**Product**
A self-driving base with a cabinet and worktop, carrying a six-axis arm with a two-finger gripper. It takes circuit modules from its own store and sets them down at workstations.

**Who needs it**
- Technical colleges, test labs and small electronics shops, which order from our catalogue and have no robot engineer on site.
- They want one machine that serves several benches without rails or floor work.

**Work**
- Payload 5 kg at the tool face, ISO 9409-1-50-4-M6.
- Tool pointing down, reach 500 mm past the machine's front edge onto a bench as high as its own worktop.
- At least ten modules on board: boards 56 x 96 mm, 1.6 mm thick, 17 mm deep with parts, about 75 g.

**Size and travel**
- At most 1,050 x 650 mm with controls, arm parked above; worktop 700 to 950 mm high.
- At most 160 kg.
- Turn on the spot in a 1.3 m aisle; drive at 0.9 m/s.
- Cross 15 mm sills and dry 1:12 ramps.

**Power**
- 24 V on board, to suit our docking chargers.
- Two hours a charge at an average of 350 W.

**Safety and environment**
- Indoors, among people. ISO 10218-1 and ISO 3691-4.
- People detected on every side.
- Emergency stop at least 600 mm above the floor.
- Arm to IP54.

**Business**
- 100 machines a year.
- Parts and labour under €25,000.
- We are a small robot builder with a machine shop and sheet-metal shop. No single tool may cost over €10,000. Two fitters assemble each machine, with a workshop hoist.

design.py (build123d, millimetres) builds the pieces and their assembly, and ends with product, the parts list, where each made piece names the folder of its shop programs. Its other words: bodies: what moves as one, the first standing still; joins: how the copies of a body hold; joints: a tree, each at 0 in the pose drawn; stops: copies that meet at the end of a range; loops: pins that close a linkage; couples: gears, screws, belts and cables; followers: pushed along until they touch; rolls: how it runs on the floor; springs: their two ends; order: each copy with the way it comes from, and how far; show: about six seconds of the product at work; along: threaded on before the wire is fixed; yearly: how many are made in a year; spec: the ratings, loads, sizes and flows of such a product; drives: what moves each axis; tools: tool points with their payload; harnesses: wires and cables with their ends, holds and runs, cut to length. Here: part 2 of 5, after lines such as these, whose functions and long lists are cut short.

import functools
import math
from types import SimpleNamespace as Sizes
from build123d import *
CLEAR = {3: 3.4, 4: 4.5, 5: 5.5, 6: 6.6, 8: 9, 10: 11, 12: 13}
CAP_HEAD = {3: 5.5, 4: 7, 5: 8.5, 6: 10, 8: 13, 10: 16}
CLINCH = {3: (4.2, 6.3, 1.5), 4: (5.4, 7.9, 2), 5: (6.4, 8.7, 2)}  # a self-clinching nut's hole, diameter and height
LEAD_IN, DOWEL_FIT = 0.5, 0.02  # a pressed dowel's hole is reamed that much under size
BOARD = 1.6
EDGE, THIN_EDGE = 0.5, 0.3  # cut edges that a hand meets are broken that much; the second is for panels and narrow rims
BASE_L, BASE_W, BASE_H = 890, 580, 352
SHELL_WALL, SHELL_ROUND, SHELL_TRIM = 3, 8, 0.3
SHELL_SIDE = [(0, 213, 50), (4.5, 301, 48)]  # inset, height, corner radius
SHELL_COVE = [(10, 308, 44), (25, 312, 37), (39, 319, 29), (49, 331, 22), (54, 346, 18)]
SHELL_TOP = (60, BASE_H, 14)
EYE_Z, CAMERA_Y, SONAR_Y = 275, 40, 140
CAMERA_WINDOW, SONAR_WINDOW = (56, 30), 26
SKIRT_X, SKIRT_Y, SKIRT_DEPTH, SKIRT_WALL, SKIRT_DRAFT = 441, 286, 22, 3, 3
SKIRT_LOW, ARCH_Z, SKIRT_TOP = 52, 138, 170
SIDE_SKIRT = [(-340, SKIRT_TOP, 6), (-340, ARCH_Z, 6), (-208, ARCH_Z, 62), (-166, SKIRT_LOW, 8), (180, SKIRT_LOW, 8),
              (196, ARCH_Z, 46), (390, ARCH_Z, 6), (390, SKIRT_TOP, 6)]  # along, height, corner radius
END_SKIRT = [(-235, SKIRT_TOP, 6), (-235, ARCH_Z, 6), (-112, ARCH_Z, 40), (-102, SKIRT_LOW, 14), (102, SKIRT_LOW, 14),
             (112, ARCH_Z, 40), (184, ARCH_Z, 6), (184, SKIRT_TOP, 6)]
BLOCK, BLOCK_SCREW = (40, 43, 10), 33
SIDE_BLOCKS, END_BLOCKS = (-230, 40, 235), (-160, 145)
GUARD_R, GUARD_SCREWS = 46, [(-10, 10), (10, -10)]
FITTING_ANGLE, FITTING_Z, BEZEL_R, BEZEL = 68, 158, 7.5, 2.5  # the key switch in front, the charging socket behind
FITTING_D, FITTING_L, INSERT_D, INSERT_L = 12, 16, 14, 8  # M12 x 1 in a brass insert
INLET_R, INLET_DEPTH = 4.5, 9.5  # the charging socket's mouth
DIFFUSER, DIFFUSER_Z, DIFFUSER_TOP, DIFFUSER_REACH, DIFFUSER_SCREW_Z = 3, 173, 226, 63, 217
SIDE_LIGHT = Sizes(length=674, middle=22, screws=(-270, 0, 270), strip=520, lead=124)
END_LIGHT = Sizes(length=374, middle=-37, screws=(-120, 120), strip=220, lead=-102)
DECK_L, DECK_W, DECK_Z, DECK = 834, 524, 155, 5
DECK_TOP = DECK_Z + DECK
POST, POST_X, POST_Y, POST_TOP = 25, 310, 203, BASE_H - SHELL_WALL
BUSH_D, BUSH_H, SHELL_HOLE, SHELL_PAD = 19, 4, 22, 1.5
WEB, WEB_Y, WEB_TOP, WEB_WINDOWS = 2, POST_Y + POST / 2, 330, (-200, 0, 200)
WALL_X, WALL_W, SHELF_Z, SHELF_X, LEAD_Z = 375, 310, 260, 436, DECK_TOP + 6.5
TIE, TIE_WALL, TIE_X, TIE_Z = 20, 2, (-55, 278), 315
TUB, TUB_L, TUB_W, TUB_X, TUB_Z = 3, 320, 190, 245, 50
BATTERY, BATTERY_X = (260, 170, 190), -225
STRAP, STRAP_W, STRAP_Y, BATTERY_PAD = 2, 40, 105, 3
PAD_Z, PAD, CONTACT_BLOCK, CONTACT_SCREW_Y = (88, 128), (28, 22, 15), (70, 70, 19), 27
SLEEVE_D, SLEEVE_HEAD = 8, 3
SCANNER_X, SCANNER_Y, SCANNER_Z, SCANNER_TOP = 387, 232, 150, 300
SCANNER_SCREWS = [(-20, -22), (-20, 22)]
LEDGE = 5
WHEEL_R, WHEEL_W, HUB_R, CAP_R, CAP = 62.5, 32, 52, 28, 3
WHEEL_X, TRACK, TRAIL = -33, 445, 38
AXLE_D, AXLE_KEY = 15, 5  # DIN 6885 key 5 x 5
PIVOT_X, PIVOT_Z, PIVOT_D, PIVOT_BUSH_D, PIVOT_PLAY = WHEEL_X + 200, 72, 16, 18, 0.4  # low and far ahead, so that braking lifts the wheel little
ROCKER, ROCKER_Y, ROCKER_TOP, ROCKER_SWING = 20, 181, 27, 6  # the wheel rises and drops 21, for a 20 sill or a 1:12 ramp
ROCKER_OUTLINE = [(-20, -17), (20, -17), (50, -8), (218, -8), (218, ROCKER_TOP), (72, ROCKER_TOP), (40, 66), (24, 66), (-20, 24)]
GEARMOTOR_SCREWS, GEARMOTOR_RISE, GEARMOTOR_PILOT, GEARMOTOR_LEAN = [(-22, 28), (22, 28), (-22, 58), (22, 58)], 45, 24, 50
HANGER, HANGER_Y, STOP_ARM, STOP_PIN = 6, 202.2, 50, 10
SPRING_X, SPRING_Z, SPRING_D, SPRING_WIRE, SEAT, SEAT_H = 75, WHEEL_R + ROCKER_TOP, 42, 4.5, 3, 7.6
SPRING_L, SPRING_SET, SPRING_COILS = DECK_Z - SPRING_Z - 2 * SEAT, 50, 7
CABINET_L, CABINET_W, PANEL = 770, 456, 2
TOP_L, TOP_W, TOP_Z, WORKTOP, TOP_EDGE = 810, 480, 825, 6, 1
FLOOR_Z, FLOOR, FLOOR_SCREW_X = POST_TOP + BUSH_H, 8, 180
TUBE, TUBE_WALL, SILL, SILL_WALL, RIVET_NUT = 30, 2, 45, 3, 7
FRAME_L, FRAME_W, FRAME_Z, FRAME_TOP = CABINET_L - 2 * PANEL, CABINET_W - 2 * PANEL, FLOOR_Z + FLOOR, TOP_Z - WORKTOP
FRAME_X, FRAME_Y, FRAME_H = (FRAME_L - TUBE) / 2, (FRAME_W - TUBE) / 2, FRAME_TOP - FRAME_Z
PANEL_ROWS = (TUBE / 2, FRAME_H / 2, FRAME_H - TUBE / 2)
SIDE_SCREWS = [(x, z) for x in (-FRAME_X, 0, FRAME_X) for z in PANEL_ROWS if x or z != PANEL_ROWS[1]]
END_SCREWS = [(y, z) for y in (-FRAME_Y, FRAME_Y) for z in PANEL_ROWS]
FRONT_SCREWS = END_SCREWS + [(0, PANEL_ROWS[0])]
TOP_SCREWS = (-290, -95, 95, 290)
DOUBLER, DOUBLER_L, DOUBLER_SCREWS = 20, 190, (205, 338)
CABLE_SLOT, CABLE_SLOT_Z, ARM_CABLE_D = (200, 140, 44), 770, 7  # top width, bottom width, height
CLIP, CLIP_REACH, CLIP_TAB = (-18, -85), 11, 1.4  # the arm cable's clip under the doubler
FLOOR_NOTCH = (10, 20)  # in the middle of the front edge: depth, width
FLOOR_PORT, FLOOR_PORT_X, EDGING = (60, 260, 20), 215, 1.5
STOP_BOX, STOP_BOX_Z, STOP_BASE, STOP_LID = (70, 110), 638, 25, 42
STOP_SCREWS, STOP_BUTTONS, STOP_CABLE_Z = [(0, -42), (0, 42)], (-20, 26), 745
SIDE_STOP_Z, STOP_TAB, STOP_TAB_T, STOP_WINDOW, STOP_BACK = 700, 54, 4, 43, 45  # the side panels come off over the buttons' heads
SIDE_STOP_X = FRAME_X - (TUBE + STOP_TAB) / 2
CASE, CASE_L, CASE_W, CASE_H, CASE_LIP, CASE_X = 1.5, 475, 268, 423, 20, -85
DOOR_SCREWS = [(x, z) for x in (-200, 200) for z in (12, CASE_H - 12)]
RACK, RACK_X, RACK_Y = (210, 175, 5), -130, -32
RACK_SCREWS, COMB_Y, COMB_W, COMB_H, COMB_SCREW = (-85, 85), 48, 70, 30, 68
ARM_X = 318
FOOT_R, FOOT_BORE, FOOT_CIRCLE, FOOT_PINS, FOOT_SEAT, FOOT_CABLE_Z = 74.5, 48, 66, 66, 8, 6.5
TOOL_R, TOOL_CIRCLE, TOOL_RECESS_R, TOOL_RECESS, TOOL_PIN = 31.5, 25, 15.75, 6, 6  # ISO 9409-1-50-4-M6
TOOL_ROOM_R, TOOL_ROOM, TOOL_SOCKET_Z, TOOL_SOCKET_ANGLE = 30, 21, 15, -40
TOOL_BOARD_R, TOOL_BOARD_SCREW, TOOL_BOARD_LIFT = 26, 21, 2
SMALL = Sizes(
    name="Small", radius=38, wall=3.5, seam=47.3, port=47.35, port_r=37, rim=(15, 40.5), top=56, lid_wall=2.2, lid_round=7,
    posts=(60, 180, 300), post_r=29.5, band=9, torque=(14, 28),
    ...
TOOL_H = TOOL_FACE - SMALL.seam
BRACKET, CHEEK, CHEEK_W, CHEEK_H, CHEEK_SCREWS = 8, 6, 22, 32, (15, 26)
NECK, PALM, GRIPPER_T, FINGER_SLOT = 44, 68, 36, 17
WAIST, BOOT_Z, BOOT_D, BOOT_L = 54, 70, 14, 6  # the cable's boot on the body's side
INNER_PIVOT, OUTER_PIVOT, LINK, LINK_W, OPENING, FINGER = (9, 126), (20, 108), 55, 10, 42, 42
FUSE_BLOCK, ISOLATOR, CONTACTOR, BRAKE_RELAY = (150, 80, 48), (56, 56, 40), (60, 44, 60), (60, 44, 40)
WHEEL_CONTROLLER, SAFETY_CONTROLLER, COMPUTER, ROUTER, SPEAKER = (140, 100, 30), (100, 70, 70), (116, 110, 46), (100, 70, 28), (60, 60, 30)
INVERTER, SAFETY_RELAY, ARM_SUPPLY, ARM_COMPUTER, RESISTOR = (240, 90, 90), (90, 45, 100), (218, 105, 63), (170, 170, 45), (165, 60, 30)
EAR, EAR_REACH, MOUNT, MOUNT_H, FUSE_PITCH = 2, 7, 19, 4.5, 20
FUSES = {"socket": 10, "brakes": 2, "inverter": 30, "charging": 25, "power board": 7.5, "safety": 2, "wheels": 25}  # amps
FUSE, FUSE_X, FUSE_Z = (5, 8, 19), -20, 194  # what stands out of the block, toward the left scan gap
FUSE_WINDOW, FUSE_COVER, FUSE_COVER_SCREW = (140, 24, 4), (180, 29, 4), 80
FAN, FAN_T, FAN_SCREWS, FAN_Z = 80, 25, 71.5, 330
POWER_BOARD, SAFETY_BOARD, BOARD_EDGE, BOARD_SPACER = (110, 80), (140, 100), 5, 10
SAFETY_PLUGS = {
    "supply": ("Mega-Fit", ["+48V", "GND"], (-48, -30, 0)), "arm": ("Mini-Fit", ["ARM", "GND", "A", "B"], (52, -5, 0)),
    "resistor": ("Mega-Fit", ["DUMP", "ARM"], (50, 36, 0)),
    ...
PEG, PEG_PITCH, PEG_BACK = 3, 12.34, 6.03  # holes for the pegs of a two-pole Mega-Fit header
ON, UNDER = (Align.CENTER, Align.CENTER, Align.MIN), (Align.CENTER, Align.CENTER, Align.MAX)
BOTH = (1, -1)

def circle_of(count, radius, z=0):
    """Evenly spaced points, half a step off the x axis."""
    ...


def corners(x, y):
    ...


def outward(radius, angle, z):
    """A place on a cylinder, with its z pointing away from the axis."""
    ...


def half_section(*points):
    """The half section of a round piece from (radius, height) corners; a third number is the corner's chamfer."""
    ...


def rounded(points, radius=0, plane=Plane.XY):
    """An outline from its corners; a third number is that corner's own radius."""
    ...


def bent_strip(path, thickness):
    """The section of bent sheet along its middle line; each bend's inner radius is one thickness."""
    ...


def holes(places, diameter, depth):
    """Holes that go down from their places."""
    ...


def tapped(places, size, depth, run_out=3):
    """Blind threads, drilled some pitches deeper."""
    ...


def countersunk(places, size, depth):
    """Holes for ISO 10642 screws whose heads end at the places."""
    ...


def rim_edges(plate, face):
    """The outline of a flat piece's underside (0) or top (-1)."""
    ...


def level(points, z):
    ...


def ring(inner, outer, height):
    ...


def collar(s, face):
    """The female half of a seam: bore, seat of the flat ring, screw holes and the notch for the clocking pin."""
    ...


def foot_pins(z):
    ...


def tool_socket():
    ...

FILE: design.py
def make_tool_flange():
    """z = 0 is the seam; the face is ISO 9409-1-50-4-M6."""
    r = SMALL.port_r
    with BuildPart() as flange:
        revolve(half_section((0, TOOL_RECESS - TOOL_H), (TOOL_RECESS_R, TOOL_RECESS - TOOL_H), (TOOL_RECESS_R, -TOOL_H, LEAD_IN),
                             (TOOL_R, -TOOL_H, LEAD_IN), (TOOL_R, 6.5 - TOOL_H),
                             (r, 6.5 - TOOL_H, 3), (r, 0), (TOOL_ROOM_R, 0), (TOOL_ROOM_R, -TOOL_ROOM), (0, -TOOL_ROOM)), Axis.Z)
        collar(SMALL, Pos())
        face = Pos(0, 0, -TOOL_H) * Rot(180, 0, 0)
        tapped([face * Pos(point) for point in circle_of(4, TOOL_CIRCLE)], 6, 9.5, run_out=2)
        holes([face * Pos(TOOL_CIRCLE, 0)], TOOL_PIN, TOOL_RECESS)
        with Locations(face * Pos(TOOL_CIRCLE, 0, -TOOL_RECESS)):
            Cone(0, TOOL_PIN / 2 - 0.1, 0.3 * TOOL_PIN, align=UNDER, mode=Mode.SUBTRACT)
        tapped(circle_of(2, TOOL_BOARD_SCREW, -TOOL_ROOM), 3, 6)
        holes([tool_socket()], 8, r - TOOL_ROOM_R + 1)
    return flange.part


def make_tool_board():
    with BuildPart() as board:
        with BuildSketch():
            Circle(TOOL_BOARD_R)
            with Locations(*circle_of(2, TOOL_BOARD_SCREW)):
                Circle(1.6, mode=Mode.SUBTRACT)
        extrude(amount=BOARD)
    return board.part


def make_wire_bush():
    """It grips the bus wires at the end of the last wire tube, so that their solder joints don't take the twist."""
    r = SMALL.tube_r - SMALL.tube_wall + 0.15
    with BuildPart() as bush:
        revolve(half_section((1.5, -1), (r + 1.5, -1), (r + 1.5, 0), (r, 0), (r, 7, LEAD_IN), (1.5, 7, 1)), Axis.Z)
    return bush.part


def make_tool_board_washer():
    return ring(1.6, 3, TOOL_BOARD_LIFT)


def make_tool_socket():
    with BuildPart() as socket:
        Cylinder(4, 6.5, align=UNDER)
        with BuildSketch():
            RegularPolygon(5, 6, major_radius=False)
        extrude(amount=2)
        Cylinder(4, 6, align=ON)
    return socket.part


def make_tool_plug():
    """Angled M8 plug; its cable leaves along x."""
    with BuildPart() as plug:
        revolve(half_section((0, 4.2), (4, 4.2), (4, 0), (5, 0), (5, 5), (4.5, 5), (4.5, 15, 1.5), (0, 15)), Axis.Z)
        with Locations(outward(0, 0, 10)):
            Cone(4, 3, 14, align=ON)
    return plug.part


# ---------------------------------------------------------------- gripper

def cheek_screws(y):
    return [Pos(0, side * y, z) * Rot(-90 * side, 0, 0) for side in BOTH for z in CHEEK_SCREWS]


def make_gripper_bracket():
    with BuildPart() as bracket:
        pilot = TOOL_RECESS_R - 0.02
        revolve(half_section((0, -4), (pilot, -4, LEAD_IN), (pilot, 0), (TOOL_R, 0), (TOOL_R, BRACKET), (0, BRACKET)), Axis.Z)
        with BuildSketch(Plane.XY.offset(BRACKET)):
            with GridLocations(0, NECK + CHEEK + 0.1, 1, 2):
                RectangleRounded(CHEEK_W, CHEEK, 2)
        extrude(amount=CHEEK_H - BRACKET)
        holes(circle_of(4, TOOL_CIRCLE, BRACKET), CLEAR[6], BRACKET)
        holes([(TOOL_CIRCLE, 0, BRACKET)], TOOL_PIN - DOWEL_FIT, BRACKET)
        holes(cheek_screws(NECK / 2 + CHEEK + 1), CLEAR[4], CHEEK + 2)
    return bracket.part


def make_gripper_body():
    half = [(NECK / 2, BRACKET, 3), (NECK / 2, 42, 30), (WAIST / 2, 56, 30), (WAIST / 2, 78, 20), (PALM / 2, 94, 12), (PALM / 2, 116, 10),
            (17, 137, 8)]
    with BuildPart() as body:
        extrude(rounded(half + [(-y, z, r) for y, z, r in reversed(half)], plane=Plane.YZ), GRIPPER_T / 2, both=True)
        fillet(body.edges().group_by(Axis.X)[0] + body.edges().group_by(Axis.X)[-1], 2.5)
        for side in BOTH:
            waist = [(side * CHEEK_W / 2, 0), (side * CHEEK_W / 2, 14), (side * (GRIPPER_T / 2 + 1), 24), (side * (GRIPPER_T / 2 + 1), 0)]
            extrude(rounded(waist[::-side], plane=Plane.XZ), PALM, both=True, mode=Mode.SUBTRACT)
        with Locations((0, 0, OUTER_PIVOT[1] - 7)):
            Box(FINGER_SLOT, 2 * PALM, LINK, align=ON, mode=Mode.SUBTRACT)
        with BuildSketch(Plane.YZ):
            with Locations(*[(side * y, z) for side in BOTH for y, z in (INNER_PIVOT, OUTER_PIVOT)]):
                Circle(2)
        extrude(amount=GRIPPER_T / 2 + 0.5, both=True)
        holes(cheek_screws(NECK / 2), 4, 8)
    return body.part


def make_gripper_boot():
    with BuildPart() as boot:
        revolve(half_section((0, 0), (BOOT_D / 2, 0), (BOOT_D / 2, 2), (3.5, BOOT_L), (0, BOOT_L)), Axis.Z)
    return boot.part


def finger_link(hub):
    """A link along z from its pivot, forked round the finger."""
    with BuildPart() as link:
        with BuildSketch(Plane.YZ):
            SlotCenterPoint((0, LINK / 2), (0, LINK), LINK_W)
            Circle(hub)
            with Locations((0, 0), (0, LINK)):
                Circle(2.03, mode=Mode.SUBTRACT)
        extrude(amount=FINGER_SLOT / 2 - 0.1, both=True)
        with Locations((0, 0, LINK)):
            Box(8.2, 2 * LINK_W, 64, mode=Mode.SUBTRACT)
    return link.part


def make_drive_link():
    return finger_link(INNER_PIVOT[0] - 0.4)


def make_guide_link():
    return finger_link(LINK_W / 2 + 0.5)


def make_finger():
    """The origin is the drive link's pin."""
    heel = (OUTER_PIVOT[0] - INNER_PIVOT[0], OUTER_PIVOT[1] - INNER_PIVOT[1])
    with BuildPart() as finger:
        with BuildSketch(Plane.YZ):
            SlotCenterPoint((heel[0] / 2, heel[1] / 2), heel, LINK_W)
            with Locations((-2, 0)):
                Rectangle(5, FINGER - 3, align=(Align.CENTER, Align.MIN))
        extrude(amount=4, both=True)
        with BuildSketch(Plane.YZ):
            with Locations((0, 0), heel):
                Circle(2)
        extrude(amount=FINGER_SLOT / 2, both=True)
    return finger.part


def make_finger_pad():
    with BuildPart() as pad:
        extrude(rounded([(-9, 13, 2), (9, 13, 2), (9, FINGER, 7), (-9, FINGER, 7)], plane=Plane.XZ.offset(2.5)), 6, both=True)
        with Locations((0, -2, 0)):
            Box(8, 5, FINGER - 3, align=ON, mode=Mode.SUBTRACT)
    return pad.part


# ---------------------------------------------------------------- bought electric units

DECK_UNITS = {  # where each stands on the deck
    "Isolator": (ISOLATOR, [Pos(-170, 150, DECK_TOP)]),
    "Fuse block": (FUSE_BLOCK, [Pos(FUSE_X, 172, DECK_TOP)]),
    "Contactor": (CONTACTOR, [Pos(x, 160, DECK_TOP) * Rot(0, 0, 90) for x in (105, 165)]),
    "Charging relay": (CONTACTOR, [Pos(311, 0, DECK_TOP) * Rot(0, 0, 90), Pos(-258, 145, DECK_TOP)]),  # for the pads, and for the socket
    "Brake relay": (BRAKE_RELAY, [Pos(-68, -182, DECK_TOP)]),
    "Wheel controller": (WHEEL_CONTROLLER, [Pos(65, 0, DECK_TOP) * Rot(0, 0, 90)]),
    "Safety controller": (SAFETY_CONTROLLER, [Pos(245, 140, DECK_TOP) * Rot(0, 0, 90)]),
    "Base computer": (COMPUTER, [Pos(205, -145, DECK_TOP)]),
    "Router": (ROUTER, [Pos(55, -165, DECK_TOP)]),
    "Speaker": (SPEAKER, [Pos(-170, -150, DECK_TOP)]),
}
# How far these slide along x under a cross tie, and then along y on the deck
UNDER_TIES = {"Fuse block": (70, -FUSE[1]), "Brake relay": (72, 0), "Safety controller": (-15, 0), "Base computer": (-15, 0)}
POWER_BOARD_PLACE = Pos(185, 0, DECK_TOP)
FLOOR_UNITS = {
    "Inverter": (INVERTER, [Pos(300, 40, FRAME_Z) * Rot(0, 0, 90)]),
    "Safety relay": (SAFETY_RELAY, [Pos(45, -150, FRAME_Z)]),
}
CASE_PLACE = Pos(CASE_X, 35, FRAME_Z)
CASE_BACK = Pos(0, CASE_W / 2 - CASE, 0) * Rot(90, 0, 0)  # the inside of the control box's back wall
CASE_UNITS = {
    "Arm computer": (ARM_COMPUTER, [CASE_BACK * Pos(-90, 270)]),
    "Braking resistor": (RESISTOR, [CASE_BACK * Pos(120, 340)]),
}
SAFETY_BOARD_PLACE = CASE_BACK * Pos(120, 210)
SUPPLY_PLACE = Pos(-40, -30, CASE)
CASE_FEET = corners(205, 105)
EARTH_STUDS, DOOR_STUD, EARTH_NUT, LUG = [CASE_BACK * Pos(x, 90) for x in (40, -185)], (-185, 90), 3.2, 1
CASE_SOCKETS = {"Arm socket": (-20, 200), "Network socket": (-95, 250), "Interlock socket": (-70, 165)}
CASE_GLANDS = [(-105, 130), (25, 160)]  # stop circuit, mains
MOTOR_PORTS, PAD_PORT = [(WHEEL_X, side * 60) for side in BOTH], (350, 0)
SCANNER_PLACE = Pos(SCANNER_X, SCANNER_Y) * Rot(0, 0, 45)
SENSOR_X, SENSOR_TAB = 424, 20


def ears(size):
    """The screws of a unit: one at each end, or two on a wide one."""
    x = size[0] / 2 + EAR_REACH
    return corners(x, size[1] / 2 - 10) if size[1] > 80 else [(x, 0), (-x, 0)]


def unit_screws(units):
    return [place * Pos(point) for size, places in units.values() for place in places for point in ears(size)]


def board_screws(size):
    return corners(size[0] / 2 - BOARD_EDGE, size[1] / 2 - BOARD_EDGE)


def unit_case(size, fins=0):
    """A case on a foot plate with ears, and cooling fins along its sides."""
    length, width, height = size
    with BuildPart() as case:
        with BuildSketch():
            RectangleRounded(length, width, 4)
        extrude(amount=height)
        chamfer(case.edges().group_by(Axis.Z)[-1], 1.5)
        with BuildSketch():
            RectangleRounded(length + 4 * EAR_REACH, width - 2, 3)
        extrude(amount=EAR)
        holes(level(ears(size), EAR), CLEAR[4], EAR)
        if fins:
            with Locations((0, 0, 5)), GridLocations((length - 16) / fins, width, fins, 2):
                Box(4, 8, height, align=ON, mode=Mode.SUBTRACT)
    return case.part


def make_isolator():
    """Its knob hangs under the deck, behind the left drive wheel."""
    with BuildPart() as switch:
        add(unit_case(ISOLATOR))
        Cylinder(17, 12, align=UNDER)
        Box(32, 8, 26, align=UNDER)
    return switch.part


def make_fuse_block():
    """Its terminals are on top; its blade fuses stand out sideways, through the left web and diffuser."""
    with BuildPart() as block:
        add(unit_case(FUSE_BLOCK))
        with Locations((0, (FUSE_BLOCK[1] + FUSE[1]) / 2, FUSE_Z - DECK_TOP)), GridLocations(FUSE_PITCH, 0, len(FUSES), 1):
            Box(*FUSE)
    return block.part


def make_contactor():
    return unit_case(CONTACTOR)


def make_charging_relay():
    return unit_case(CONTACTOR, 4)


def make_brake_relay():
    return unit_case(BRAKE_RELAY)


def make_wheel_controller():
    return unit_case(WHEEL_CONTROLLER, 12)


def make_safety_controller():
    return unit_case(SAFETY_CONTROLLER, 4)


def make_base_computer():
    return unit_case(COMPUTER, 10)


def make_router():
    return unit_case(ROUTER)


def make_speaker():
    with BuildPart() as speaker:
        add(unit_case(SPEAKER))
        with Locations((0, 0, SPEAKER[2])):
            Cone(8, 22, 7, align=UNDER, mode=Mode.SUBTRACT)
    return speaker.part


def make_inverter():
    return unit_case(INVERTER, 20)


def make_safety_relay():
    return unit_case(SAFETY_RELAY)


def make_arm_supply():
    return unit_case(ARM_SUPPLY, 16)


def make_arm_computer():
    return unit_case(ARM_COMPUTER, 14)


def make_braking_resistor():
    return unit_case(RESISTOR, 10)


def make_fan():
    with BuildPart() as fan:
        with BuildSketch():
            RectangleRounded(FAN, FAN, 5)
            Circle(FAN / 2 - 2, mode=Mode.SUBTRACT)
            Circle(16)
            with PolarLocations(27, 7):
                Rectangle(24, 2)
            with GridLocations(FAN_SCREWS, FAN_SCREWS, 2, 2):
                Circle(CLEAR[3] / 2, mode=Mode.SUBTRACT)
        extrude(amount=FAN_T)
    return fan.part


def make_battery():
    with BuildPart() as battery:
        Box(*BATTERY, align=ON)
        fillet(battery.edges().filter_by(Axis.Z), 8)
        chamfer(battery.edges().group_by(Axis.Z)[-1], 3)
    return battery.part


def make_scanner():
    """It hangs head down and looks along x."""
    neck = SHELL_SIDE[0][1] - 1
    with BuildPart() as scanner:
        with BuildSketch(Plane.XY.offset(neck)):
            Circle(50)
            Rectangle(52, 100, align=(Align.MAX, Align.CENTER))
        extrude(amount=SCANNER_TOP - neck)
        chamfer(scanner.edges().group_by(Axis.Z)[-1], 4)
        revolve(half_section((0, SCANNER_Z), (45, SCANNER_Z, 3), (45, SCANNER_Z + 16, 1), (40, SCANNER_Z + 16), (46, neck - 6), (46, neck),
                             (0, neck)), Axis.Z)
        holes(level(SCANNER_SCREWS, SCANNER_TOP), 5, 10)
    return scanner.part


def sensor_screws(z=0):
    return [(-SENSOR_TAB, side * 6, z) for side in BOTH]


def sensor_case(width):
    """It stands on the front shelf and looks along x."""
    with BuildPart() as case:
        with BuildSketch(Plane.YZ):
            RectangleRounded(width, 2 * (EYE_Z - SHELF_Z), 3, align=(Align.CENTER, Align.MIN))
        extrude(amount=12, both=True)
        with Locations((1 - SENSOR_TAB, 0)):
            Box(16, 20, EAR, align=ON)
        holes(sensor_screws(EAR), CLEAR[3], EAR)
    return case.part


def make_depth_camera():
    with BuildPart() as camera:
        add(sensor_case(70))
        with Locations(*[Pos(0, y) * outward(12, 0, EYE_Z - SHELF_Z) for y in (-16, 0, 16)]):
            Cylinder(6, 2, align=ON)
    return camera.part


def make_ultrasonic_sensor():
    with BuildPart() as sensor:
        add(sensor_case(28))
        with Locations(outward(12, 0, EYE_Z - SHELF_Z)):
            Cylinder(10, 3, align=ON)
    return sensor.part


def make_side_light_strip():
    with BuildPart() as strip:
        Box(SIDE_LIGHT.strip, 12, 4, align=ON)
    return strip.part


def make_end_light_strip():
    with BuildPart() as strip:
        Box(END_LIGHT.strip, 12, 4, align=ON)
    return strip.part


def make_tie_mount():
    with BuildPart() as mount:
        Box(MOUNT, MOUNT, 1.5, align=ON)
        Box(10, 5, MOUNT_H, align=ON)
        with Locations((0, 0, 1.5)):
            Box(5, 5, 1.8, align=ON, mode=Mode.SUBTRACT)
    return mount.part


def plain_board(size):
    with BuildPart() as board:
        with BuildSketch():
            RectangleRounded(*size, 3)
            with Locations(*board_screws(size)):
                Circle(1.6, mode=Mode.SUBTRACT)
        extrude(amount=BOARD)
    return board.part


def make_power_board():
    return plain_board(POWER_BOARD)


def make_safety_board():
    with BuildPart() as board:
        add(plain_board(SAFETY_BOARD))
        with Locations(*[(x, y - PEG_BACK, BOARD) for series, _, (x, y, _) in SAFETY_PLUGS.values() if series == "Mega-Fit"]):
            with GridLocations(PEG_PITCH, 0, 2, 1):
                Hole(PEG / 2)
    return board.part


# ---------------------------------------------------------------- chassis

HALVES = (Rot(0, 0, 0), Rot(0, 0, 180))  # the base is alike when turned end for end
SIDE_FACE = Pos(0, -SKIRT_Y) * Rot(90, 0, 0)  # a skirt's outer face: x along it, y up
END_FACE = Rot(0, 0, 90) * Pos(0, -SKIRT_X) * Rot(90, 0, 0)
GUARD_PLACE = Pos(SKIRT_X - GUARD_R, GUARD_R - SKIRT_Y) * Rot(0, 0, -90)


def block_places(face, spots):
    """A skirt's blocks, with y pointing inward and z = 0 under the deck."""
    return [face * Pos(x, DECK_Z, -SKIRT_WALL) * Rot(-90, 0, 0) for x in spots]


def make_deck():
    top = Pos(0, 0, DECK_TOP)
    blocks = block_places(SIDE_FACE, SIDE_BLOCKS) + block_places(END_FACE, END_BLOCKS)
    with BuildPart() as deck:
        with BuildSketch(Plane.XY.offset(DECK_Z)):
            RectangleRounded(DECK_L, DECK_W, 22)
            with Locations(*[half * SCANNER_PLACE * Pos(30, 0) for half in HALVES]):
                SlotCenterToCenter(60, 96, mode=Mode.SUBTRACT)
            with Locations((BATTERY_X, 0)):
                RectangleRounded(BATTERY[0] + 1, BATTERY[1] + 1, 8, mode=Mode.SUBTRACT)
            with Locations(*MOTOR_PORTS):
                RectangleRounded(60, 80, 15, mode=Mode.SUBTRACT)
            with Locations(PAD_PORT):
                RectangleRounded(34, 70, 12, mode=Mode.SUBTRACT)
        extrude(amount=DECK)
        holes(DECK_UNITS["Isolator"][1], 36, DECK)
        holes(level(corners(POST_X, POST_Y), DECK_TOP), CLEAR[12], DECK)
        holes([half * block * Pos(0, BLOCK_SCREW, DECK) for half in HALVES for block in blocks], 5, DECK)
        holes([half * GUARD_PLACE * top * Pos(point) for half in HALVES for point in GUARD_SCREWS], 5, DECK)
        holes([(x, side * y, DECK_TOP) for side in BOTH for x, y in ((BATTERY_X, STRAP_Y), (SPRING_X, ROCKER_Y + ROCKER / 2))], 5, DECK)
        holes(unit_screws(DECK_UNITS), 4, DECK)
        holes([POWER_BOARD_PLACE * Pos(point) for point in board_screws(POWER_BOARD)], 3, DECK)
    return deck.part


TUB_PATH = [(side * (TUB_W - TUB) / 2, z) for side, z in ((-1, DECK_Z), (-1, TUB_Z + TUB / 2), (1, TUB_Z + TUB / 2), (1, DECK_Z))]


def make_tub():
    """The rear one holds the battery, and the rockers' shaft passes through the front one."""
    with BuildPart() as tub:
        extrude(bent_strip(TUB_PATH, TUB), TUB_L / 2, both=True)
        chamfer(tub.faces().sort_by(Axis.Y)[-1].edges(), EDGE)  # the open end; the other cut edges lie in welds
        holes([Pos(0, TUB_X - PIVOT_X) * outward(TUB_W / 2, 0, PIVOT_Z)], PIVOT_D + 1.5, TUB_W)
    return tub.part


def contact_screws(z):
    return [(side * CONTACT_SCREW_Y, sum(PAD_Z) / 2, z) for side in BOTH]


def make_tub_end():
    with BuildPart() as plate:
        extrude(rounded([(-TUB_W / 2, DECK_Z, 0), (-TUB_W / 2, TUB_Z), (TUB_W / 2, TUB_Z), (TUB_W / 2, DECK_Z, 0)], 2 * TUB), TUB)
        with BuildSketch():
            with Locations((0, sum(PAD_Z) / 2)):
                RectangleRounded(38, 76, 6)
        extrude(amount=TUB, mode=Mode.SUBTRACT)
        holes(contact_screws(TUB), CLINCH[5][0], TUB)
    return plate.part


WEB_NUTS = [Pos(x, DIFFUSER_SCREW_Z, WEB) for x in SIDE_LIGHT.screws]
FUSE_NUTS = [Pos(side * FUSE_COVER_SCREW - FUSE_X, FUSE_Z, WEB) for side in BOTH]


def make_side_web():
    with BuildPart() as web:
        with BuildSketch():
            with Locations((0, DECK_TOP)):
                Rectangle(2 * POST_X + POST - 10, WEB_TOP - DECK_TOP, align=(Align.CENTER, Align.MIN))
            with Locations(*[(x, 262) for x in WEB_WINDOWS]):
                RectangleRounded(150, 70, 12, mode=Mode.SUBTRACT)
            with Locations((SIDE_LIGHT.lead, DECK_TOP)):
                SlotOverall(30, 18, mode=Mode.SUBTRACT)
            with Locations((-FUSE_X, FUSE_Z)):
                RectangleRounded(*FUSE_WINDOW, mode=Mode.SUBTRACT)
        extrude(amount=WEB)
        holes(WEB_NUTS + FUSE_NUTS, CLINCH[4][0], WEB)
    return web.part


WALL_PATH = [(WALL_X - WEB / 2, DECK_TOP), (WALL_X - WEB / 2, SHELF_Z - WEB / 2), (SHELF_X, SHELF_Z - WEB / 2)]
WALL_NUTS = [Pos(0, y) * outward(WALL_X, 0, DIFFUSER_SCREW_Z) for y in END_LIGHT.screws]
SHELF_NUTS = [Pos(SENSOR_X, side * y, SHELF_Z) * Pos(point) for side in BOTH for y in (CAMERA_Y, SONAR_Y) for point in sensor_screws()]


def make_end_wall():
    """Its top flange is the shelf for the cameras and ultrasonic sensors."""
    with BuildPart() as wall:
        extrude(bent_strip(WALL_PATH, WEB), WALL_W / 2, both=True)
        holes(WALL_NUTS, CLINCH[4][0], WEB)
        holes([Pos(0, END_LIGHT.lead) * outward(WALL_X, 0, LEAD_Z)], 8, WEB)
        holes(SHELF_NUTS, CLINCH[3][0], WEB)
    return wall.part


def make_post():
    """The caster's stem goes into its foot, the cabinet's bolt into its head."""
    with BuildPart() as post:
        Box(POST, POST, POST_TOP - DECK_TOP, align=ON)
        tapped([Rot(180, 0, 0)], 12, 25)
        tapped([(0, 0, POST_TOP - DECK_TOP)], 10, 22)
    return post.part


def box_tube(size, wall, length):
    """Square tube along z."""
    with BuildPart() as tube:
        with BuildSketch():
            RectangleRounded(size, size, 1.5 * wall)
            RectangleRounded(size - 2 * wall, size - 2 * wall, wall / 2, mode=Mode.SUBTRACT)
        extrude(amount=length / 2, both=True)
    return tube.part


def vented_tube(size, wall, length):
    """A tube that is welded shut at both ends."""
    with BuildPart() as tube:
        add(box_tube(size, wall, length))
        holes([outward(size / 2, 180, length / 2 - size)], 3, wall)
    return tube.part


def make_cross_tie():
    return vented_tube(TIE, TIE_WALL, 2 * WEB_Y)


def make_scanner_ledge():
    x, y = POST_X + POST / 2, POST_Y - POST / 2
    with BuildPart() as ledge:
        extrude(rounded([(x, y, 0), (SCANNER_X + 12, y), (SCANNER_X + 12, y + 22), (SCANNER_X - 22, SCANNER_Y + 13), (x + 26, SCANNER_Y + 13),
                         (x, y + POST, 0)], 5), LEDGE)
        holes([SCANNER_PLACE * Pos(*point, LEDGE) for point in SCANNER_SCREWS], CLEAR[5], LEDGE)
    return ledge.part


def make_hanger():
    """It carries the end of the rockers' shaft; the rocker's stop pin swings in the second hole."""
    back, front, low = PIVOT_X - STOP_ARM - 19, PIVOT_X + 20, PIVOT_Z - 20
    with BuildPart() as hanger:
        extrude(rounded([(back, DECK_Z, 0), (back, low), (front, low), (front, DECK_Z, 0)], 15), HANGER / 2, both=True)
        holes([(PIVOT_X, PIVOT_Z, HANGER / 2)], PIVOT_D + 0.3, HANGER)
        holes([(PIVOT_X - STOP_ARM, PIVOT_Z, HANGER / 2)], round(STOP_PIN + 2 * STOP_ARM * math.radians(ROCKER_SWING), 1), HANGER)
    return hanger.part


def make_post_bush():
    """It passes through the shell, so that the cabinet stands on steel."""
    return ring(CLEAR[10] / 2, BUSH_D / 2, BUSH_H)


def make_shell_pad():
    """Squeezed under the cabinet's floor, it keeps the shell down on a post."""
    return ring(SHELL_HOLE / 2, SHELL_HOLE / 2 + 8, SHELL_PAD)


STRAP_TOP = TUB_Z + TUB + BATTERY[2] + BATTERY_PAD - 0.5 + STRAP / 2
STRAP_PATH = [(side * y, z) for side in (-1, 1) for y, z in
              [(STRAP_Y + 10, DECK_TOP + STRAP / 2), (BATTERY[1] / 2 + 3, DECK_TOP + STRAP / 2), (BATTERY[1] / 2 + 3, STRAP_TOP)][::-side]]


def make_battery_strap():
    with BuildPart() as strap:
        extrude(bent_strip(STRAP_PATH, STRAP), STRAP_W / 2, both=True)
        holes([(side * STRAP_Y, 0, DECK_TOP + STRAP) for side in BOTH], CLEAR[6], STRAP)
    return strap.part


def make_battery_pad():
    with BuildPart() as pad:
        with BuildSketch():
            RectangleRounded(STRAP_W, BATTERY[1] - 20, 3)
        extrude(amount=BATTERY_PAD)
    return pad.part

def make_contact_block():
    """Two grooves keep the charging pads from turning."""
    depth = CONTACT_BLOCK[2]
    with BuildPart() as block:
        with Locations((0, sum(PAD_Z) / 2)):
            Box(*CONTACT_BLOCK[:2], depth + 2, align=ON)
        with Locations(*[(0, z, depth) for z in PAD_Z]):
            Box(CONTACT_BLOCK[0], PAD[1] + 0.2, 2, align=ON, mode=Mode.SUBTRACT)
        holes([(0, z, depth) for z in PAD_Z], SLEEVE_D + 0.2, depth)
        holes(contact_screws(depth + 2), CLEAR[5], depth + 2)
    return block.part


def make_contact_sleeve():
    """It carries the charging current and the screw's clamping force through the plastic block."""
    bore, r = CLEAR[4] / 2, SLEEVE_D / 2
    with BuildPart() as sleeve:
        revolve(half_section((bore, -SLEEVE_HEAD), (r + 2, -SLEEVE_HEAD, 0.3), (r + 2, 0), (r, 0), (r, CONTACT_BLOCK[2], 0.3),
                             (bore, CONTACT_BLOCK[2])), Axis.Z)
    return sleeve.part


def make_charging_pad():
    with BuildPart() as pad:
        with BuildSketch():
            RectangleRounded(*PAD[:2], 3)
        extrude(amount=PAD[2])
        tapped([Rot(180, 0, 0)], 4, 9.5)
    return pad.part


# ---------------------------------------------------------------- wheels

def make_pivot_shaft():
    half = HANGER_Y + HANGER
    with BuildPart() as shaft:
        revolve(half_section((0, -half), (PIVOT_D / 2, -half, 1), (PIVOT_D / 2, half, 1), (0, half)), Axis.Z)
        tapped([Pos(0, 0, half), Rot(180, 0, 0) * Pos(0, 0, half)], 8, 17)
    return shaft.part


def make_pivot_spacer():
    return ring(PIVOT_D / 2 + 0.5, PIVOT_D / 2 + 3, ROCKER_Y - TUB_W / 2 - 2 * PIVOT_PLAY)


def make_pivot_washer():
    return ring(4.2, 12, 2)


def make_pivot_bush():
    """Its outside is s7, 0.04 tight in the rocker."""
    bore, r = PIVOT_D / 2 + 0.03, PIVOT_BUSH_D / 2 + 0.02
    with BuildPart() as bush:
        revolve(half_section((bore, -ROCKER), (r, -ROCKER, 0.3), (r, 0), (12, 0), (12, 1), (bore, 1)), Axis.Z)
    return bush.part


ROCKER_PIVOT = (PIVOT_X - WHEEL_X, PIVOT_Z - WHEEL_R)


def make_rocker():
    """The origin is the wheel's axis; y points up."""
    top = ROCKER / 2
    with BuildPart() as rocker:
        extrude(rounded(ROCKER_OUTLINE, 9), top, both=True)
        holes([(0, 0, top)], GEARMOTOR_PILOT, ROCKER)
        holes([(*ROCKER_PIVOT, top)], PIVOT_BUSH_D, ROCKER)
        holes([(ROCKER_PIVOT[0] - STOP_ARM, ROCKER_PIVOT[1], top)], STOP_PIN - DOWEL_FIT, ROCKER)
        holes([Rot(0, 0, -GEARMOTOR_LEAN) * Pos(*point, top) for point in GEARMOTOR_SCREWS], CLEAR[6], ROCKER)
        tapped([Pos(SPRING_X - WHEEL_X, SPRING_Z - WHEEL_R) * Rot(-90, 0, 0)], 5, 11)
    return rocker.part


def make_gearmotor():
    """z = 0 is its flange; the motor lies above the output, for ground clearance."""
    with BuildPart() as case:
        extrude(rounded([(-12, -17, 12), (12, -17, 12), (37, 25, 30), (37, 82, 36), (-37, 82, 36), (-37, 25, 30)]), -40)
        with Locations((0, GEARMOTOR_RISE, -40)):
            Cylinder(34, 92, align=UNDER)
            Cylinder(30, 122, align=UNDER)
        Cylinder(GEARMOTOR_PILOT / 2 - 0.02, 18, align=ON)
        holes([(0, 0, 18)], 19.06, 48)
        holes([(0, 0, -10)], 26, 10)
        holes(level(GEARMOTOR_SCREWS, 0), 6, 13)
    return case.part


AXLE_SHOULDER = (TRACK - WHEEL_W) / 2 - ROCKER_Y
AXLE_END = AXLE_SHOULDER + WHEEL_W - CAP - 1


def make_gearmotor_shaft():
    with BuildPart() as shaft:
        r = AXLE_D / 2 - 0.01
        revolve(half_section((0, -29), (9.5, -29), (9.5, -19.95), (12.5, -19.95), (12.5, -10.05), (9.5, -10.05), (9.5, AXLE_SHOULDER),
                             (r, AXLE_SHOULDER), (r, AXLE_END, LEAD_IN), (0, AXLE_END)), Axis.Z)
        with Locations((AXLE_D / 2 - 0.5, 0, AXLE_SHOULDER + 3)):
            Box(AXLE_KEY, AXLE_KEY - 0.04, 22, align=ON)
        holes([(0, 0, AXLE_END)], 6, 16)
    return shaft.part


def make_wheel_hub():
    with BuildPart() as hub:
        revolve(half_section((AXLE_D / 2, 0, LEAD_IN), (HUB_R, 0, 1), (HUB_R, WHEEL_W, 1), (HUB_R - 5, WHEEL_W), (HUB_R - 8, WHEEL_W - CAP),
                             (AXLE_D / 2, WHEEL_W - CAP, LEAD_IN)), Axis.Z)
        Box(AXLE_D / 2 + 2.3, AXLE_KEY, WHEEL_W, align=(Align.MIN, Align.CENTER, Align.MIN), mode=Mode.SUBTRACT)
    return hub.part


def tread(bore, edge):
    with BuildPart() as tyre:
        add(ring(bore, WHEEL_R, WHEEL_W))
        fillet(tyre.edges().filter_by(GeomType.CIRCLE).group_by(SortBy.RADIUS)[-1], edge)
    return tyre.part


def make_tyre():
    return tread(HUB_R + 0.05, 4)


def make_wheel_cap():
    return ring(CLEAR[6] / 2, CAP_R, CAP)


def make_spring_seat():
    pilot = SPRING_D / 2 - SPRING_WIRE - 0.7
    with BuildPart() as seat:
        revolve(half_section((CLEAR[5] / 2, 0), (SPRING_D / 2, 0), (SPRING_D / 2, SEAT), (pilot, SEAT), (pilot, SEAT_H, 1), (CLEAR[5] / 2, SEAT_H)),
                Axis.Z)
    return seat.part


def make_rocker_spring():
    return ring(SPRING_D / 2 - SPRING_WIRE, SPRING_D / 2, SPRING_L)


def make_caster_head():
    """Stem, upper race and king pin; z = 0 is the deck's underside."""
    with BuildPart() as head:
        revolve(half_section((0, -23), (14, -23), (14, -20.05), (9, -20.05), (9, -9.95), (35, -9.95), (35, 0, 3), (6, 0), (6, 25, 1), (0, 25)), Axis.Z)
    return head.part


def make_caster_fork():
    axle = (-TRAIL, WHEEL_R - DECK_Z)
    with BuildPart() as fork:
        extrude(rounded([(-26, -15, 0), (-TRAIL - 15, axle[1] - 14, 11), (-TRAIL + 10, axle[1] - 14, 11), (25, -30, 20), (25, -15, 0)],
                        plane=Plane.XZ), 22, both=True)
        with Locations((0, 0, -20)):
            Box(4 * TRAIL, 38, DECK_Z, align=UNDER, mode=Mode.SUBTRACT)
        revolve(half_section((0, -20), (35, -20), (35, -10, 1), (0, -10)), Axis.Z)
        holes([(0, 0, 0)], 18.06, 20)
        with BuildSketch(Plane.XZ):
            with Locations(axle):
                Circle(6)
        extrude(amount=26, both=True)
    return fork.part


def make_caster_wheel():
    half = [(6.03, 18.9), (14, 18.9), (18, 13), (44, 11), (48, 15), (HUB_R + 2, 15)]
    with BuildPart() as wheel:
        revolve(half_section(*half, *[(r, -z) for r, z in reversed(half)]), Axis.Z)
    return wheel.part


def make_caster_tread():
    return tread(HUB_R + 2, 7)


# ---------------------------------------------------------------- the base's covers

def shell_outline(row, wall):
    """One row of the shell, moved inward by the wall, square to the surface."""
    rows = [*SHELL_SIDE, *SHELL_COVE, SHELL_TOP]
    k = rows.index(row)
    here = Vector(row[:2])
    before = (here - Vector(rows[k - 1][:2])).normalized() if k else Vector(0, 1)
    after = (Vector(rows[k + 1][:2]) - here).normalized() if 0 < k < len(rows) - 1 else Vector(1, 0) if k else before
    mean = (before + after) / (1 + before.dot(after))
    inset, z = row[0] + wall * mean.Y, row[1] - wall * mean.X
    with BuildSketch(Plane.XY.offset(z)) as outline:
        RectangleRounded(BASE_L - 2 * inset, BASE_W - 2 * inset, row[2] - wall * mean.Y)
    return outline.sketch


@functools.cache
def shell_form(wall):
    with BuildPart() as form:
        loft([shell_outline(row, wall) for row in (*SHELL_SIDE, SHELL_COVE[0])], ruled=True)
        loft([shell_outline(row, wall) for row in SHELL_COVE])
        loft([shell_outline(row, wall) for row in (SHELL_COVE[-1], SHELL_TOP)], ruled=True)
        creases = [edge for edge in form.edges() if abs((edge @ 0).Z - (edge @ 1).Z) < 0.01 and edge.center().Z > EYE_Z]
        fillet(creases, SHELL_ROUND - wall)
    return form.part


def shell_rim(stock=0):
    """The line to which the shell's rim is trimmed."""
    grow = stock - SHELL_TRIM
    with BuildSketch() as rim:
        RectangleRounded(BASE_L + 2 * grow, BASE_W + 2 * grow, SHELL_SIDE[0][2] + grow)
    return rim.sketch


def make_top_shell():
    outside, room, rim = shell_form(0), shell_form(SHELL_WALL), shell_rim()
    with BuildPart() as shell:
        add(outside)
        add(room, mode=Mode.SUBTRACT)
        extrude(rim, BASE_H, mode=Mode.INTERSECT)
        holes(level(corners(POST_X, POST_Y), BASE_H), SHELL_HOLE, SHELL_WALL)
        with BuildSketch(Plane.XY.offset(BASE_H)):
            with Locations((FLOOR_PORT_X, 0)):
                RectangleRounded(*FLOOR_PORT)
        extrude(amount=-SHELL_WALL, mode=Mode.SUBTRACT)
        with BuildSketch(Plane.YZ.offset(BASE_L / 2)):
            with Locations((0, EYE_Z)):
                with GridLocations(2 * CAMERA_Y, 0, 2, 1):
                    SlotOverall(*CAMERA_WINDOW)
                with GridLocations(2 * SONAR_Y, 0, 2, 1):
                    Circle(SONAR_WINDOW / 2)
        extrude(amount=-10, mode=Mode.SUBTRACT)
    return shell.part


def skirt_form(outline, wall, depth=SKIRT_DEPTH):
    """A skirt as a full body, less the wall: its face at z = 0, its drafted returns behind."""
    with BuildPart() as form:
        for z in (-wall, -depth):
            with BuildSketch(Plane.XY.offset(z)):
                add(rounded(outline))
                if grow := -z * math.tan(math.radians(SKIRT_DRAFT)) - wall:
                    offset(amount=grow)
        loft(ruled=True)
        fillet(form.edges().group_by(Axis.Z)[-1], 5 - wall)
    return form.part


def skirt(outline):
    outside, room = skirt_form(outline, 0), skirt_form(outline, SKIRT_WALL)
    with BuildPart() as cover:
        add(outside)
        add(room, mode=Mode.SUBTRACT)
        with BuildSketch():
            add(rounded(outline))
            offset(amount=SKIRT_DEPTH * math.tan(math.radians(SKIRT_DRAFT)) - SHELL_TRIM)
        extrude(amount=-SKIRT_DEPTH, mode=Mode.INTERSECT)
    return cover.part


def make_side_skirt():
    return skirt(SIDE_SKIRT)


def make_rear_skirt():
    return skirt(END_SKIRT)


def make_front_skirt():
    with BuildPart() as cover:
        add(skirt(END_SKIRT))
        with BuildSketch():
            with Locations(*[(0, z) for z in PAD_Z]):
                RectangleRounded(PAD[0] + 3, PAD[1] + 3, 4.5)
        extrude(amount=-SKIRT_WALL, mode=Mode.SUBTRACT)
    return cover.part


def make_skirt_block():
    with BuildPart() as block:
        Box(*BLOCK, align=(Align.CENTER, Align.MIN, Align.MAX))
        holes([(0, BLOCK_SCREW, 0)], CLEAR[5], BLOCK[2])
    return block.part


DIFFUSER_PATH = [(DIFFUSER / 2, DIFFUSER_TOP), (DIFFUSER / 2, DIFFUSER_Z + DIFFUSER / 2), (DIFFUSER_REACH, DIFFUSER_Z + DIFFUSER / 2)]


def diffuser(light):
    """It lines the floor and the back of the scan gap, over the light strip."""
    with BuildPart() as cover:
        extrude(bent_strip(DIFFUSER_PATH, DIFFUSER), light.length / 2, both=True)
        holes([Pos(0, y - light.middle) * outward(DIFFUSER, 0, DIFFUSER_SCREW_Z) for y in light.screws], 5, DIFFUSER)
    return cover.part


def make_side_diffuser():
    return diffuser(SIDE_LIGHT)


def fuse_cover_screws():
    return [(side * FUSE_COVER_SCREW, 0, DIFFUSER) for side in BOTH]


def make_left_diffuser():
    """A side diffuser with a window at the fuses"""
    window = Plane.YZ.location * Pos(-FUSE_X - SIDE_LIGHT.middle, FUSE_Z)
    with BuildPart() as cover:
        add(diffuser(SIDE_LIGHT))
        with BuildSketch(window):
            RectangleRounded(*FUSE_WINDOW)
        extrude(amount=DIFFUSER, mode=Mode.SUBTRACT)
        holes([window * Pos(point) for point in fuse_cover_screws()], 5, DIFFUSER)
    return cover.part


def make_fuse_cover():
    """It is unscrewed and drawn out through the scan gap, with shell and cabinet in place"""
    with BuildPart() as cover:
        with BuildSketch():
            RectangleRounded(*FUSE_COVER)
        extrude(amount=DIFFUSER)
        holes(fuse_cover_screws(), 5, DIFFUSER)
    return cover.part


def make_end_diffuser():
    return diffuser(END_LIGHT)


GUARD_FITTING = outward(GUARD_R - 1, FITTING_ANGLE, FITTING_Z)  # x points down


def make_corner_guard():
    """A quarter round between two skirts, with a tongue under the deck and a boss for its fitting."""
    inner, roof = GUARD_R - SKIRT_DEPTH, SKIRT_TOP - 4
    with BuildPart() as guard:
        revolve(half_section((inner, ARCH_Z), (GUARD_R, ARCH_Z, 3), (GUARD_R, SKIRT_TOP, 3), (inner, SKIRT_TOP), (inner, roof), (GUARD_R - 5, roof),
                             (GUARD_R - 5, DECK_Z), (inner, DECK_Z)), Axis.Z, 90)
        extrude(rounded([(-20, 0, 4), (0, -20, 4), (20, -20, 4), (20, 0), (32, 0), (22, 22), (0, 32), (0, 20), (-20, 20, 4)],
                        plane=Plane.XY.offset(DECK_Z)), -BLOCK[2])
        with Locations(Rot(0, 0, FITTING_ANGLE) * Pos(GUARD_R - 8, 0, DECK_Z)):
            Box(10, FITTING_D + 8, roof - DECK_Z, align=ON)
        holes([GUARD_FITTING * Pos(0, 0, 2)], 2 * BEZEL_R + 1, 2)
        holes([GUARD_FITTING], INSERT_D - 0.05, INSERT_L)
        holes([GUARD_FITTING], FITTING_D + 1, FITTING_L + INSERT_L)
        holes(level(GUARD_SCREWS, DECK_Z), CLEAR[5], BLOCK[2])
    return guard.part


def make_guard_insert():
    with BuildPart() as insert:
        Cylinder(INSERT_D / 2, INSERT_L, align=UNDER)
        Hole(FITTING_D / 2)
    return insert.part


def guard_fitting():
    with BuildPart() as body:
        revolve(half_section((0, -FITTING_L), (FITTING_D / 2, -FITTING_L, LEAD_IN), (FITTING_D / 2, 0), (BEZEL_R, 0), (BEZEL_R, BEZEL, 1),
                             (0, BEZEL)), Axis.Z)
    return body.part


def make_key_switch():
    """With its key in, at "run"."""
    with BuildPart() as switch:
        add(guard_fitting())
        with BuildSketch(Plane.XZ):
            Rectangle(5, 10)
            with Locations((0, 10.5)):
                RectangleRounded(20, 13, 5)
            with Locations((0, 13)):
                Circle(2, mode=Mode.SUBTRACT)
        extrude(amount=1, both=True)
    return switch.part


def make_charging_socket():
    """For a keyed push-pull plug. Its four contacts lie in holes in the insulator: plus, minus, and a pilot pair that the plug bridges"""
    with BuildPart() as socket:
        add(guard_fitting())
        with BuildSketch(Plane.XY.offset(BEZEL)):
            Circle(INLET_R)
            with Locations((-INLET_R, 0)):
                Rectangle(1.2, 2)
        extrude(amount=-INLET_DEPTH, mode=Mode.SUBTRACT)
        holes(circle_of(4, INLET_R / 2, BEZEL - INLET_DEPTH), 1.4, 5)
    return socket.part


def make_socket_cap():
    """A rubber stopper with a tab to pull it by"""
    r = INLET_R + 0.15
    with BuildPart() as cap:
        revolve(half_section((0, -6), (r, -6, LEAD_IN), (r, 0), (BEZEL_R, 0), (BEZEL_R, 2, LEAD_IN), (0, 2)), Axis.Z)
        with BuildSketch():
            SlotCenterPoint((BEZEL_R, 0), (BEZEL_R + 3, 0), 6)
        extrude(amount=1.2)
    return cap.part


# ---------------------------------------------------------------- cabinet

def make_cabinet_floor():
    with BuildPart() as floor:
        with BuildSketch(Plane.XY.offset(FLOOR_Z)):
            RectangleRounded(CABINET_L + 2, CABINET_W + 2, 4)
            with Locations((FLOOR_PORT_X, 0)):
                RectangleRounded(*FLOOR_PORT, mode=Mode.SUBTRACT)
            with Locations((CABINET_L / 2 + 1, 0)):
                RectangleRounded(2 * FLOOR_NOTCH[0], FLOOR_NOTCH[1], 4, mode=Mode.SUBTRACT)
        extrude(amount=FLOOR)
        chamfer(floor.edges().filter_by(Plane.XY), EDGE)
        holes(level(corners(POST_X, POST_Y), FRAME_Z), CLEAR[10], FLOOR)
        holes(level(corners(FLOOR_SCREW_X, POST_Y), FRAME_Z), 6, FLOOR)
        holes([CASE_PLACE * Pos(point) for point in CASE_FEET], 5, FLOOR)
        holes(unit_screws(FLOOR_UNITS) + [CASE_PLACE * SUPPLY_PLACE * Pos(*point, -CASE) for point in ears(ARM_SUPPLY)], 4, FLOOR)
    return floor.part


def make_port_edging():
    """It covers the cut edge where the cables come up through the floor."""
    with BuildPart() as edging:
        for reach, height in ((0, -FLOOR), (4, EDGING)):
            with BuildSketch():
                for grow, mode in ((reach, Mode.ADD), (-EDGING, Mode.SUBTRACT)):
                    RectangleRounded(FLOOR_PORT[0] + 2 * grow, FLOOR_PORT[1] + 2 * grow, FLOOR_PORT[2] + grow, mode=mode)
            extrude(amount=height)
    return edging.part


FRAME_EARTH = outward(TUBE / 2, 90, 120)
RIVET_NUTS = {  # for the screws of the panels, the worktop and the frame's earth lug
    "Front rail": [outward(TUBE / 2, 0, 0), FRAME_EARTH],
    "Upright": [outward(TUBE / 2, angle, z - FRAME_H / 2) for angle in (0, 90) for z in PANEL_ROWS],
    "Top rail": [outward(TUBE / 2, 0, 0)] + [outward(TUBE / 2, 90, z) for z in TOP_SCREWS],
    "Sill": [Pos(0, PANEL_ROWS[0]) * outward(0, 180, 0)]}


def make_rivet_nut():
    with BuildPart() as nut:
        revolve(half_section((2.5, 0), (2.5, -11), (RIVET_NUT / 2, -11, LEAD_IN), (RIVET_NUT / 2, 0)), Axis.Z)
    return nut.part


def make_upright():
    with BuildPart() as tube:
        add(box_tube(TUBE, TUBE_WALL, FRAME_H))
        holes(RIVET_NUTS["Upright"], RIVET_NUT, TUBE_WALL)
    return tube.part


def make_top_rail():
    """x points out of the cabinet and y up. The doubler's screws go in through the outer wall; it fits at either end."""
    doubler = [Pos(0, (TUBE - DOUBLER) / 2) * outward(TUBE / 2, 0, side * z) for side in BOTH for z in DOUBLER_SCREWS]
    with BuildPart() as tube:
        add(box_tube(TUBE, TUBE_WALL, FRAME_L - 2 * TUBE))
        holes(RIVET_NUTS["Top rail"], RIVET_NUT, TUBE_WALL)
        holes(doubler, CAP_HEAD[8] + 0.5, TUBE_WALL)
        holes(doubler, CLEAR[8], TUBE)
    return tube.part


def make_end_rail():
    return vented_tube(TUBE, TUBE_WALL, FRAME_W - 2 * TUBE)


def make_front_rail():
    with BuildPart() as tube:
        add(box_tube(TUBE, TUBE_WALL, FRAME_W - 2 * TUBE))
        holes(RIVET_NUTS["Front rail"], RIVET_NUT, TUBE_WALL)
    return tube.part


def make_sill():
    """Angle with its corner on the z axis: x points into the cabinet and y up."""
    with BuildPart() as angle:
        extrude(rounded([(0, 0), (SILL, 0), (SILL, SILL_WALL), (SILL_WALL, SILL_WALL), (SILL_WALL, TUBE), (0, TUBE)]), FRAME_L / 2 - TUBE, both=True)
        for x, size in ((POST_X, 10), (FLOOR_SCREW_X, 6)):
            holes([Pos(FRAME_W / 2 - POST_Y, 0) * outward(SILL_WALL, 90, side * x) for side in BOTH], size + 1.5, SILL_WALL)
        holes(RIVET_NUTS["Sill"], RIVET_NUT, SILL_WALL)
    return angle.part


CLIP_PLACE = Pos(*CLIP, -DOUBLER) * Rot(0, 180, 0)


def make_doubler():
    """The origin is on the arm's axis. It also spaces the top rails while the frame is welded."""
    with BuildPart() as plate:
        with Locations((FRAME_L / 2 - ARM_X, 0)):
            Box(DOUBLER_L, FRAME_W - 2 * TUBE, DOUBLER, align=(Align.MAX, Align.CENTER, Align.MAX))
        holes(circle_of(4, FOOT_CIRCLE), 8, DOUBLER)
        holes(foot_pins(0), 8 - DOWEL_FIT, DOUBLER)
        tapped([CLIP_PLACE], 5, 10)
        tapped([Pos(x - ARM_X, 0) * outward(FRAME_W / 2 - TUBE, 90 * side, -DOUBLER / 2) for side in BOTH for x in DOUBLER_SCREWS], 8, 16)
    return plate.part


def worktop_screws(z):
    return [(x, side * FRAME_Y, z) for side in BOTH for x in TOP_SCREWS]


def make_worktop():
    with BuildPart() as top:
        with BuildSketch():
            RectangleRounded(TOP_L, TOP_W, 10)
        extrude(amount=-WORKTOP)
        chamfer(rim_edges(top, -1), TOP_EDGE)
        chamfer(rim_edges(top, 0), EDGE)
        holes([Pos(ARM_X, 0) * Pos(point) for point in circle_of(4, FOOT_CIRCLE) + foot_pins(0)], CLEAR[8], WORKTOP)
        holes([(RACK_X + x, RACK_Y) for x in RACK_SCREWS], 5, WORKTOP)
        countersunk(worktop_screws(0), 5, WORKTOP)
    return top.part


def panel(width, screws):
    """y = 0 is the cabinet's floor."""
    with BuildPart() as sheet:
        with BuildSketch():
            with Locations((0, FRAME_H / 2)):
                RectangleRounded(width, FRAME_H - 1, 1.5)
            with Locations(*screws):
                Circle(3, mode=Mode.SUBTRACT)
        extrude(amount=PANEL)
        chamfer(rim_edges(sheet, 0) + rim_edges(sheet, -1), THIN_EDGE)
    return sheet.part


def make_side_panel():
    """The left one is turned over, so that the stop button's window lies near the front on both sides."""
    with BuildPart() as sheet:
        add(panel(CABINET_L, SIDE_SCREWS))
        holes([(SIDE_STOP_X, SIDE_STOP_Z - FRAME_Z, PANEL)], STOP_WINDOW, PANEL)
    return sheet.part


def make_front_panel():
    wide, narrow, height = (size / 2 for size in CABLE_SLOT)
    z = CABLE_SLOT_Z - FRAME_Z
    with BuildPart() as sheet:
        add(panel(FRAME_W - 1, FRONT_SCREWS))
        extrude(rounded([(-narrow, z - height), (narrow, z - height), (wide + 8, z + height), (-wide - 8, z + height)], 8), PANEL, mode=Mode.SUBTRACT)
        chamfer(sheet.edges(Select.LAST).filter_by(Plane.XY), THIN_EDGE)
    return sheet.part


def make_rear_panel():
    with BuildPart() as sheet:
        add(panel(FRAME_W - 1, END_SCREWS))
        holes([(y, STOP_BOX_Z - FRAME_Z + z, PANEL) for y, z in STOP_SCREWS], CLEAR[4], PANEL)
        holes([(0, STOP_CABLE_Z - FRAME_Z, PANEL)], 12, PANEL)
    return sheet.part


def make_stop_box_base():
    """y points up; the gland is on top."""
    with BuildPart() as base:
        with BuildSketch():
            RectangleRounded(*STOP_BOX, 6)
        extrude(amount=STOP_BASE)
        with BuildSketch(Plane(outward(STOP_BOX[1] / 2, 90, STOP_BASE - 9))):
            RegularPolygon(8.5, 6)
        extrude(amount=16)
        holes(level(STOP_SCREWS, 10), 4, 10)
    return base.part


def make_stop_box_lid():
    with BuildPart() as cover:
        with BuildSketch():
            RectangleRounded(*STOP_BOX, 6)
        extrude(amount=STOP_LID)
        fillet(cover.edges().group_by(Axis.Z)[-1], 4)
        holes([(0, y, STOP_LID) for y in STOP_BUTTONS], 22, 20)  # IEC 60947-5-1, 22 mm
    return cover.part


def make_stop_button():
    with BuildPart() as button:
        revolve(half_section((0, -20), (11, -20), (11, 0), (15, 0), (15, 12, 1), (11, 12), (13, 20), (20, 24), (20, 36), (0, 36)), Axis.Z)
        fillet(button.edges().group_by(Axis.Z)[-1], 6)
    return button.part


def make_reset_button():
    with BuildPart() as button:
        revolve(half_section((0, -20), (11, -20), (11, 0), (14.5, 0), (14.5, 7, 1.5), (11, 7), (11, 9, 1), (0, 9)), Axis.Z)
    return button.part


def make_stop_tab():
    """Welded to a front upright, it carries a side stop button; z = 0 is its outer face."""
    with BuildPart() as tab:
        Box(STOP_TAB, STOP_TAB, STOP_TAB_T, align=UNDER)
        holes([(0, 0, 0)], 22.3, STOP_TAB_T)
    return tab.part


def make_side_stop():
    """Its contacts are narrower than its thread, so that the nut passes over them."""
    with BuildPart() as button:
        add(make_stop_button())
        Cylinder(10, STOP_BACK, align=UNDER)
    return button.part


def make_stop_nut():
    return hex_nut(22, 28, 4)


def make_stop_label():
    """It also covers the cut edge of the panel's window."""
    return ring(STOP_WINDOW / 2 - 1, 32, 0.5)


def make_grommet(bore, hole, sheet):
    r, lip = hole / 2, hole / 2 + 2
    with BuildPart() as grommet:
        revolve(half_section((bore / 2, -2), (lip, -2, 1), (lip, 0), (r, 0), (r, sheet), (lip, sheet), (lip, sheet + 2, 1), (bore / 2, sheet + 2)), Axis.Z)
    return grommet.part


# ---------------------------------------------------------------- the arm's control box

CASE_TURN = Rot(0, 0, 90)  # the case is folded about y and stands with its back to +y
CASE_PATH = [(side * (CASE_W - CASE) / 2, z) for side, z in
             ((-1, CASE_LIP), (-1, CASE / 2), (1, CASE / 2), (1, CASE_H - CASE / 2), (-1, CASE_H - CASE / 2), (-1, CASE_H - CASE_LIP))]
DOOR_PLACE = Pos(0, -CASE_W / 2) * Rot(90, 0, 0)
CASE_NUTS = {4: unit_screws(CASE_UNITS), 3: [SAFETY_BOARD_PLACE * Pos(p) for p in board_screws(SAFETY_BOARD)] + [DOOR_PLACE * Pos(p) for p in DOOR_SCREWS]}
FAN_NUTS = [Pos(x, FAN_Z + y) * Rot(180, 0, 0) for x, y in corners(FAN_SCREWS / 2, FAN_SCREWS / 2)]
HANDLE_SCREWS = [(side * 60, CASE_H / 2) for side in BOTH]


def make_control_case():
    own = CASE_TURN.inverse()
    with BuildPart() as case:
        extrude(bent_strip(CASE_PATH, CASE), CASE_L / 2 - CASE, both=True)
        for size, places in CASE_NUTS.items():
            holes([own * place for place in places], CLINCH[size][0], CASE)
        holes([own * stud for stud in EARTH_STUDS], CLEAR[4], CASE)
        holes([own * Pos(*point, CASE) for point in CASE_FEET] + [own * SUPPLY_PLACE * Pos(point) for point in ears(ARM_SUPPLY)], CLEAR[5], CASE)
    return case.part
